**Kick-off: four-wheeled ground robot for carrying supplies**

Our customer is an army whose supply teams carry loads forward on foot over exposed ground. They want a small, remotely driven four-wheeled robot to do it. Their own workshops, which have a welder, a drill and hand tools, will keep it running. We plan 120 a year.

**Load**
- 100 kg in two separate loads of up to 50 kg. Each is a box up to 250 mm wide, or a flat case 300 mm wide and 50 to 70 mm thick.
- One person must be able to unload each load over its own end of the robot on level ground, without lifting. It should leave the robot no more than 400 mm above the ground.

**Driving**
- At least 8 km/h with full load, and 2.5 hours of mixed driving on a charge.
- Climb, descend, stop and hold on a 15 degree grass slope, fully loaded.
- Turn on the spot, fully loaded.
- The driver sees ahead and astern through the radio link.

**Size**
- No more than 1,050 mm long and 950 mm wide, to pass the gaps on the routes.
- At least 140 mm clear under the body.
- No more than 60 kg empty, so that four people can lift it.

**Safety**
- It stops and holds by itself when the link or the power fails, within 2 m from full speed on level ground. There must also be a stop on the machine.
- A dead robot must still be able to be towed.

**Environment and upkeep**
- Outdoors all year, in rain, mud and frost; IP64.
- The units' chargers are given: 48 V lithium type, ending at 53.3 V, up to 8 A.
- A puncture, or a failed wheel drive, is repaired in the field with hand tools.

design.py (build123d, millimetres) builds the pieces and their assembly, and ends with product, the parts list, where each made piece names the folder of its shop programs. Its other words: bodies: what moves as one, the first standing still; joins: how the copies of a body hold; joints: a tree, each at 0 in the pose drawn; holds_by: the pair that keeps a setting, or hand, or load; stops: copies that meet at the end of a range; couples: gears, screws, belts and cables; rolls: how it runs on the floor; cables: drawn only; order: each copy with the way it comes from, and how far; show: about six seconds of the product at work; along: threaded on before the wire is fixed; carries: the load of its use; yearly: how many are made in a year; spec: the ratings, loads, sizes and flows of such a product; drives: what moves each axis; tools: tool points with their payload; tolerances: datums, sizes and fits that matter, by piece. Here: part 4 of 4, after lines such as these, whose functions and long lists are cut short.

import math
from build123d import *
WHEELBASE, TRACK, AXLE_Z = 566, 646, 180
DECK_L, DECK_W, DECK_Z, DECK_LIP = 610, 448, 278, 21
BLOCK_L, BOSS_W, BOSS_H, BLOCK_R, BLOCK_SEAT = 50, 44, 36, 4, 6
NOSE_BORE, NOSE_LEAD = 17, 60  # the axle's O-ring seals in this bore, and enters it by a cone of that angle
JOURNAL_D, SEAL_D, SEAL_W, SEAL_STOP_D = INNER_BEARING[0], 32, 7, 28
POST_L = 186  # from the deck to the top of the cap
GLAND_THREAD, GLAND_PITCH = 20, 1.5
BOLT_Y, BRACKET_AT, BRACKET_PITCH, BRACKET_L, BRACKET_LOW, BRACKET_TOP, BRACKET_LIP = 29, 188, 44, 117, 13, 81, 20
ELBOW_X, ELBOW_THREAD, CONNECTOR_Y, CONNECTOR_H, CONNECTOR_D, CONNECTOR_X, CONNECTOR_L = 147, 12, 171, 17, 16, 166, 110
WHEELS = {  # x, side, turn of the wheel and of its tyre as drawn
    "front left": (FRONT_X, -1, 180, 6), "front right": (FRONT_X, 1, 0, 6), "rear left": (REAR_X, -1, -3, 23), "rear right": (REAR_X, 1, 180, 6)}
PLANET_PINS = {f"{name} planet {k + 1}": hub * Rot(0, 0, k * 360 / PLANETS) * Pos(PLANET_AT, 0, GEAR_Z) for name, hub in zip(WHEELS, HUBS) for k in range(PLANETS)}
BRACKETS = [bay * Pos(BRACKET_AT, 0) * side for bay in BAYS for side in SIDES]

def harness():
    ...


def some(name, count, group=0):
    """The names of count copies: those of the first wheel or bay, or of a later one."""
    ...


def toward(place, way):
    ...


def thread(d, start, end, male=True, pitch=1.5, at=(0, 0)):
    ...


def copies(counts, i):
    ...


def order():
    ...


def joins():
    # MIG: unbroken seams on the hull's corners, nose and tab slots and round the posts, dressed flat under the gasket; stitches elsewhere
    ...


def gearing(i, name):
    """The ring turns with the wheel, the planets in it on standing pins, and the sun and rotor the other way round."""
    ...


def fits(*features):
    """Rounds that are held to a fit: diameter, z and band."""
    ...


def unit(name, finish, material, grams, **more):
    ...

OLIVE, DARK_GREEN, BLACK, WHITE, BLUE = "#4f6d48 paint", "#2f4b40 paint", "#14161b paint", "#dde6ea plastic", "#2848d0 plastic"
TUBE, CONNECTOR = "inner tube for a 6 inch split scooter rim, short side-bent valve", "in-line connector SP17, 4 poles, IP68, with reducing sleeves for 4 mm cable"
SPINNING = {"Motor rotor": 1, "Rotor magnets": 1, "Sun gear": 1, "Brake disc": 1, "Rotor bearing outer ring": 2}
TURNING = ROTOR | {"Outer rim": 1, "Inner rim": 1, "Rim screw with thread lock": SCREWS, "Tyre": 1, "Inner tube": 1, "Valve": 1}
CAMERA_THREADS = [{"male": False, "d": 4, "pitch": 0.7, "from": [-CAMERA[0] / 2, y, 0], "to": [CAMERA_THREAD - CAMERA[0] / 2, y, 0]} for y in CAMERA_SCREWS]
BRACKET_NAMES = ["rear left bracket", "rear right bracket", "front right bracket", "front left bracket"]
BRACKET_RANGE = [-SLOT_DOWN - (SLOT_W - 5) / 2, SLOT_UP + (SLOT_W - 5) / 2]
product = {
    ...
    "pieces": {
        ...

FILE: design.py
        "Antenna gland": unit("cable gland M20 x 1.5", WHITE, "PA6", 11, threads=thread(GLAND_THREAD, 0, -9)),
        "Post plug": unit("blanking plug M20 x 1.5", WHITE, "PA6", 6, threads=thread(GLAND_THREAD, 0, -9)),
        "Elbow gland": unit("elbow cable gland M12 x 1.5 for 3 to 6.5 mm cable, IP68", WHITE, "PA6", 7, threads=thread(ELBOW_THREAD, 0, -8)),
        "Connector clip": unit("pipe clip 16 mm", WHITE, "PA6", 5),
        "Connector socket": unit(CONNECTOR, "black plastic", "PA6", 14),
        "Connector plug": unit(CONNECTOR, "black plastic", "PA6", 13),
        "Connector ring": unit(CONNECTOR, BLUE, "PA6", 3),
        "Connector nut": unit(CONNECTOR, BLUE, "PA6", 3),
        "Connector seal": unit(CONNECTOR, "#a8482e rubber", "silicone", 0.2),
        "Lead sleeve": unit(CONNECTOR, "#1fa898 rubber", "silicone", 0.4),
        "Drive camera": unit("drive camera 12 V 1 W, aluminium case, IP67, with picture flip", "#8d939b paint", "aluminium", 70, threads=CAMERA_THREADS),
        "Lead gland": {"bought": "GLAND M12", "finish": "nickel"},
        "Lead gland nut": unit("brass gland nut M12 x 1.5", "nickel", "brass", 4, threads=thread(12, 0, 5, False)),
        "Switch nut": unit("panel nut M22 x 1.5", "black plastic", "PA6", 2, threads=thread(22, 0, 5, False)),
        "Socket nut": unit("panel nut M20 x 1.5", "black plastic", "PA6", 2, threads=thread(20, 0, 5, False)),
        "Gland nut": unit("gland nut M12 x 1.5", WHITE, "PA6", 1, threads=thread(12, 0, 5, False)),
        **{name: {"bought": size, "finish": "zinc steel"} for name, size in {
            "Floor stud": "STUD M5x16", "Wall stud": "STUD M5x25", "Bay stud": "STUD M5x16", "Hull clinch nut": "CLINCH M5", "Deck clinch nut": "CLINCH M4", "Standoff": "STANDOFF M3x8",
            "Block screw with thread lock": "ISO4762 M8x25", "Clamp screw with thread lock": "ISO4762 M6x25", "Camera screw with thread lock": "ISO7380 M4x8",
            "Board screw with thread lock": "ISO4762 M3x6", "Deck screw with thread lock": "ISO7380 M5x10", "Clip screw with thread lock": "ISO7380 M4x8",
            "Bracket screw with thread lock": "ISO7380 M5x16", "Wing nut": "DIN315 M5", "Strap screw": "ISO7380 M5x16", "Strap nut": "ISO7040 M5"}.items()}},
    "bodies": {"hull": ["Hull tub-1"],
               **{f"{name} wheel": copies(TURNING, i) for i, name in enumerate(WHEELS)},
               **{f"{name} rotor": copies(SPINNING, i) for i, name in enumerate(WHEELS)},
               **{name: [f"Planet-{k + 1}"] for k, name in enumerate(PLANET_PINS)},
               **{name: [f"Bracket-{k + 1}"] for k, name in enumerate(BRACKET_NAMES)}},
    "joins": joins(),
    "tolerances": {"Axle block": fits((JOURNAL_D, BLOCK_L - 4, "H7"), (NOSE_BORE, 0, "H8"))},
    "joints": [*[{"name": f"{name} {part}", "type": "hinge", "on": "hull", "moves": f"{name} {part}", "at": [x, s * TRACK / 2, AXLE_Z], "axis": [0, 1, 0]}
                 for part in ("wheel", "rotor") for name, (x, s, *_) in WHEELS.items()],
               *[{"name": name, "type": "hinge", "on": "hull", "moves": name, "at": list(place.position), "axis": [0, 1, 0]} for name, place in PLANET_PINS.items()],
               *[{"name": name, "type": "slide", "on": "hull", "moves": name, "at": list((place * Pos(0, BOLT_Y)).position), "axis": toward(place, (0, 1, 0)), "range": BRACKET_RANGE,
                  "holds_by": [f"Bracket washer-{3 * k + 2}", f"Bracket-{k + 1}"]} for k, (name, place) in enumerate(zip(BRACKET_NAMES, BRACKETS))]],
    "stops": [{"joint": name, "at": at, "between": [f"Bracket-{k + 1}", f"Bracket screw with thread lock-{3 * k + 2}"]} for k, name in enumerate(BRACKET_NAMES) for at in BRACKET_RANGE],
    "couples": [couple for i, name in enumerate(WHEELS) for couple in gearing(i, name)],
    # 150 rpm is 10 km/h. The winding has 0.5 N m/A and 0.29 ohm, which the gear makes 2.04 N m/A at the wheel: 30 N m takes 14.7 A, 63 W of loss and 38 V at full speed,
    # and climbs 20 degrees of grass with the full load; a loaded turn on the spot takes 35 N m and 85 W; 50 N m takes 24.5 A and 175 W, for about a minute.
    # Each brake holds 42 N m at the wheel without power; 20 degrees with the full load ask 24. Two turns of the release screws free the wheels for towing.
    "drives": [{"joint": f"{name} wheel", "by": [f"Stator-{i + 1}", f"Rotor magnets-{i + 1}"], "rated": 30, "peak": 50, "speed": 900, "brake": True} for i, name in enumerate(WHEELS)],
    "rolls": {"along": [-1, 0, 0], "wheels": [[f"{name} wheel", f"Tyre-{i + 1}"] for i, name in enumerate(WHEELS)]},
    "tools": [{"on": "Cross member-1", "at": [0, 0, DECK_Z + POST_L], "payload_kg": 100}],  # the load lies lashed in both bays; this is its middle
    "carries": [{"on": [*some("Rail", 2), *some("Mirrored rail", 2)], "newtons": 1000}],
    # 48 V rail: battery, 20 Ah, 90 A peak, by 10 mm2 silicone leads through the 100 A fuse, the isolator and the contactor to the distribution block,
    #   then through a 30 A fuse and a 2 x 2.5 mm2 lead to each controller (22 A peak) and to the chopper. The charge socket reaches the battery by 2 x 1.5 mm2 and a 10 A fuse on its port.
    # Braking feeds the battery, 6.5 A from each controller at most; the charger stops at 53.3 V (4.1 V a cell). The chopper hangs on the controllers' side of the contactor and
    #   needs no command: at 54 V (4.15 V a cell) it switches the resistor in, which takes 27 A, so the rail is held also when the pack is full or frozen, or its BMS or the contactor opens.
    #   The resistor takes 1460 W for 40 s, and 100 W lasting; the BMS reports a full or cold pack on the CAN bus, and the board then keeps to 0.8 km/h downhill.
    # Each motor: its controller, by 3 x 2.5 mm2 FEP phases (24.5 A peak) with no contact in them, six cores for the Hall sensors (5 V, 20 mA) and the thermistor,
    #   and two for the brake. From the in-line plug to the motor all eleven share one 9 mm sheath.
    # Brakes: springs apply them. The control board has an output for each side, and a twin lead to each coil; a coil takes 1 A for 0.2 s, one side after the other,
    #   and is then held at half the voltage (3 W). At rest the brakes are set, and the motors carry no current.
    #   At each start the board pushes against the set brakes, and refuses to drive if the robot moves.
    # 12 V rail: converter, 6 A, from the isolator through the 3 A panel fuse; it feeds the control board, and through it the brakes, the radio and both cameras (0.7 A).
    # Stop circuit: 12 V from the control board goes through the stop button's closed contact to a self-holding relay on the board, which only the reset button pulls in,
    #   and on through a second relay, whose coil hangs on the radio's stop contact and the resistor's thermostat. Behind both lie the coils of the contactor (0.3 A) and the brakes.
    #   So the stop button on the hull, the one on the operator's transmitter, a lost link, a hot resistor, the isolator or a blown fuse each cut all four drives and set all four brakes,
    #   with no software between. The drives start again only with the sticks at neutral.
    # Commands: radio to control board by serial line, board to the controllers and the battery's BMS by one CAN bus, ended on the board and in the BMS;
    #   coax from the radio up the left post to the antenna.
    "cables": harness(),
    "order": order(),
    "show": [{"move": {name: -30 for name in BRACKET_NAMES}, "seconds": 1}, {"move": {"roll": 900}, "seconds": 2.5}, {"move": {"roll": 0}, "seconds": 2},
             {"move": {name: 0 for name in BRACKET_NAMES}, "seconds": 1}],
    "spec": {"grams": 58000, "volts": 48, "watts": 300, "run_hours": 2.5, "ip": 64, "use": "vehicle, outdoor"},
}
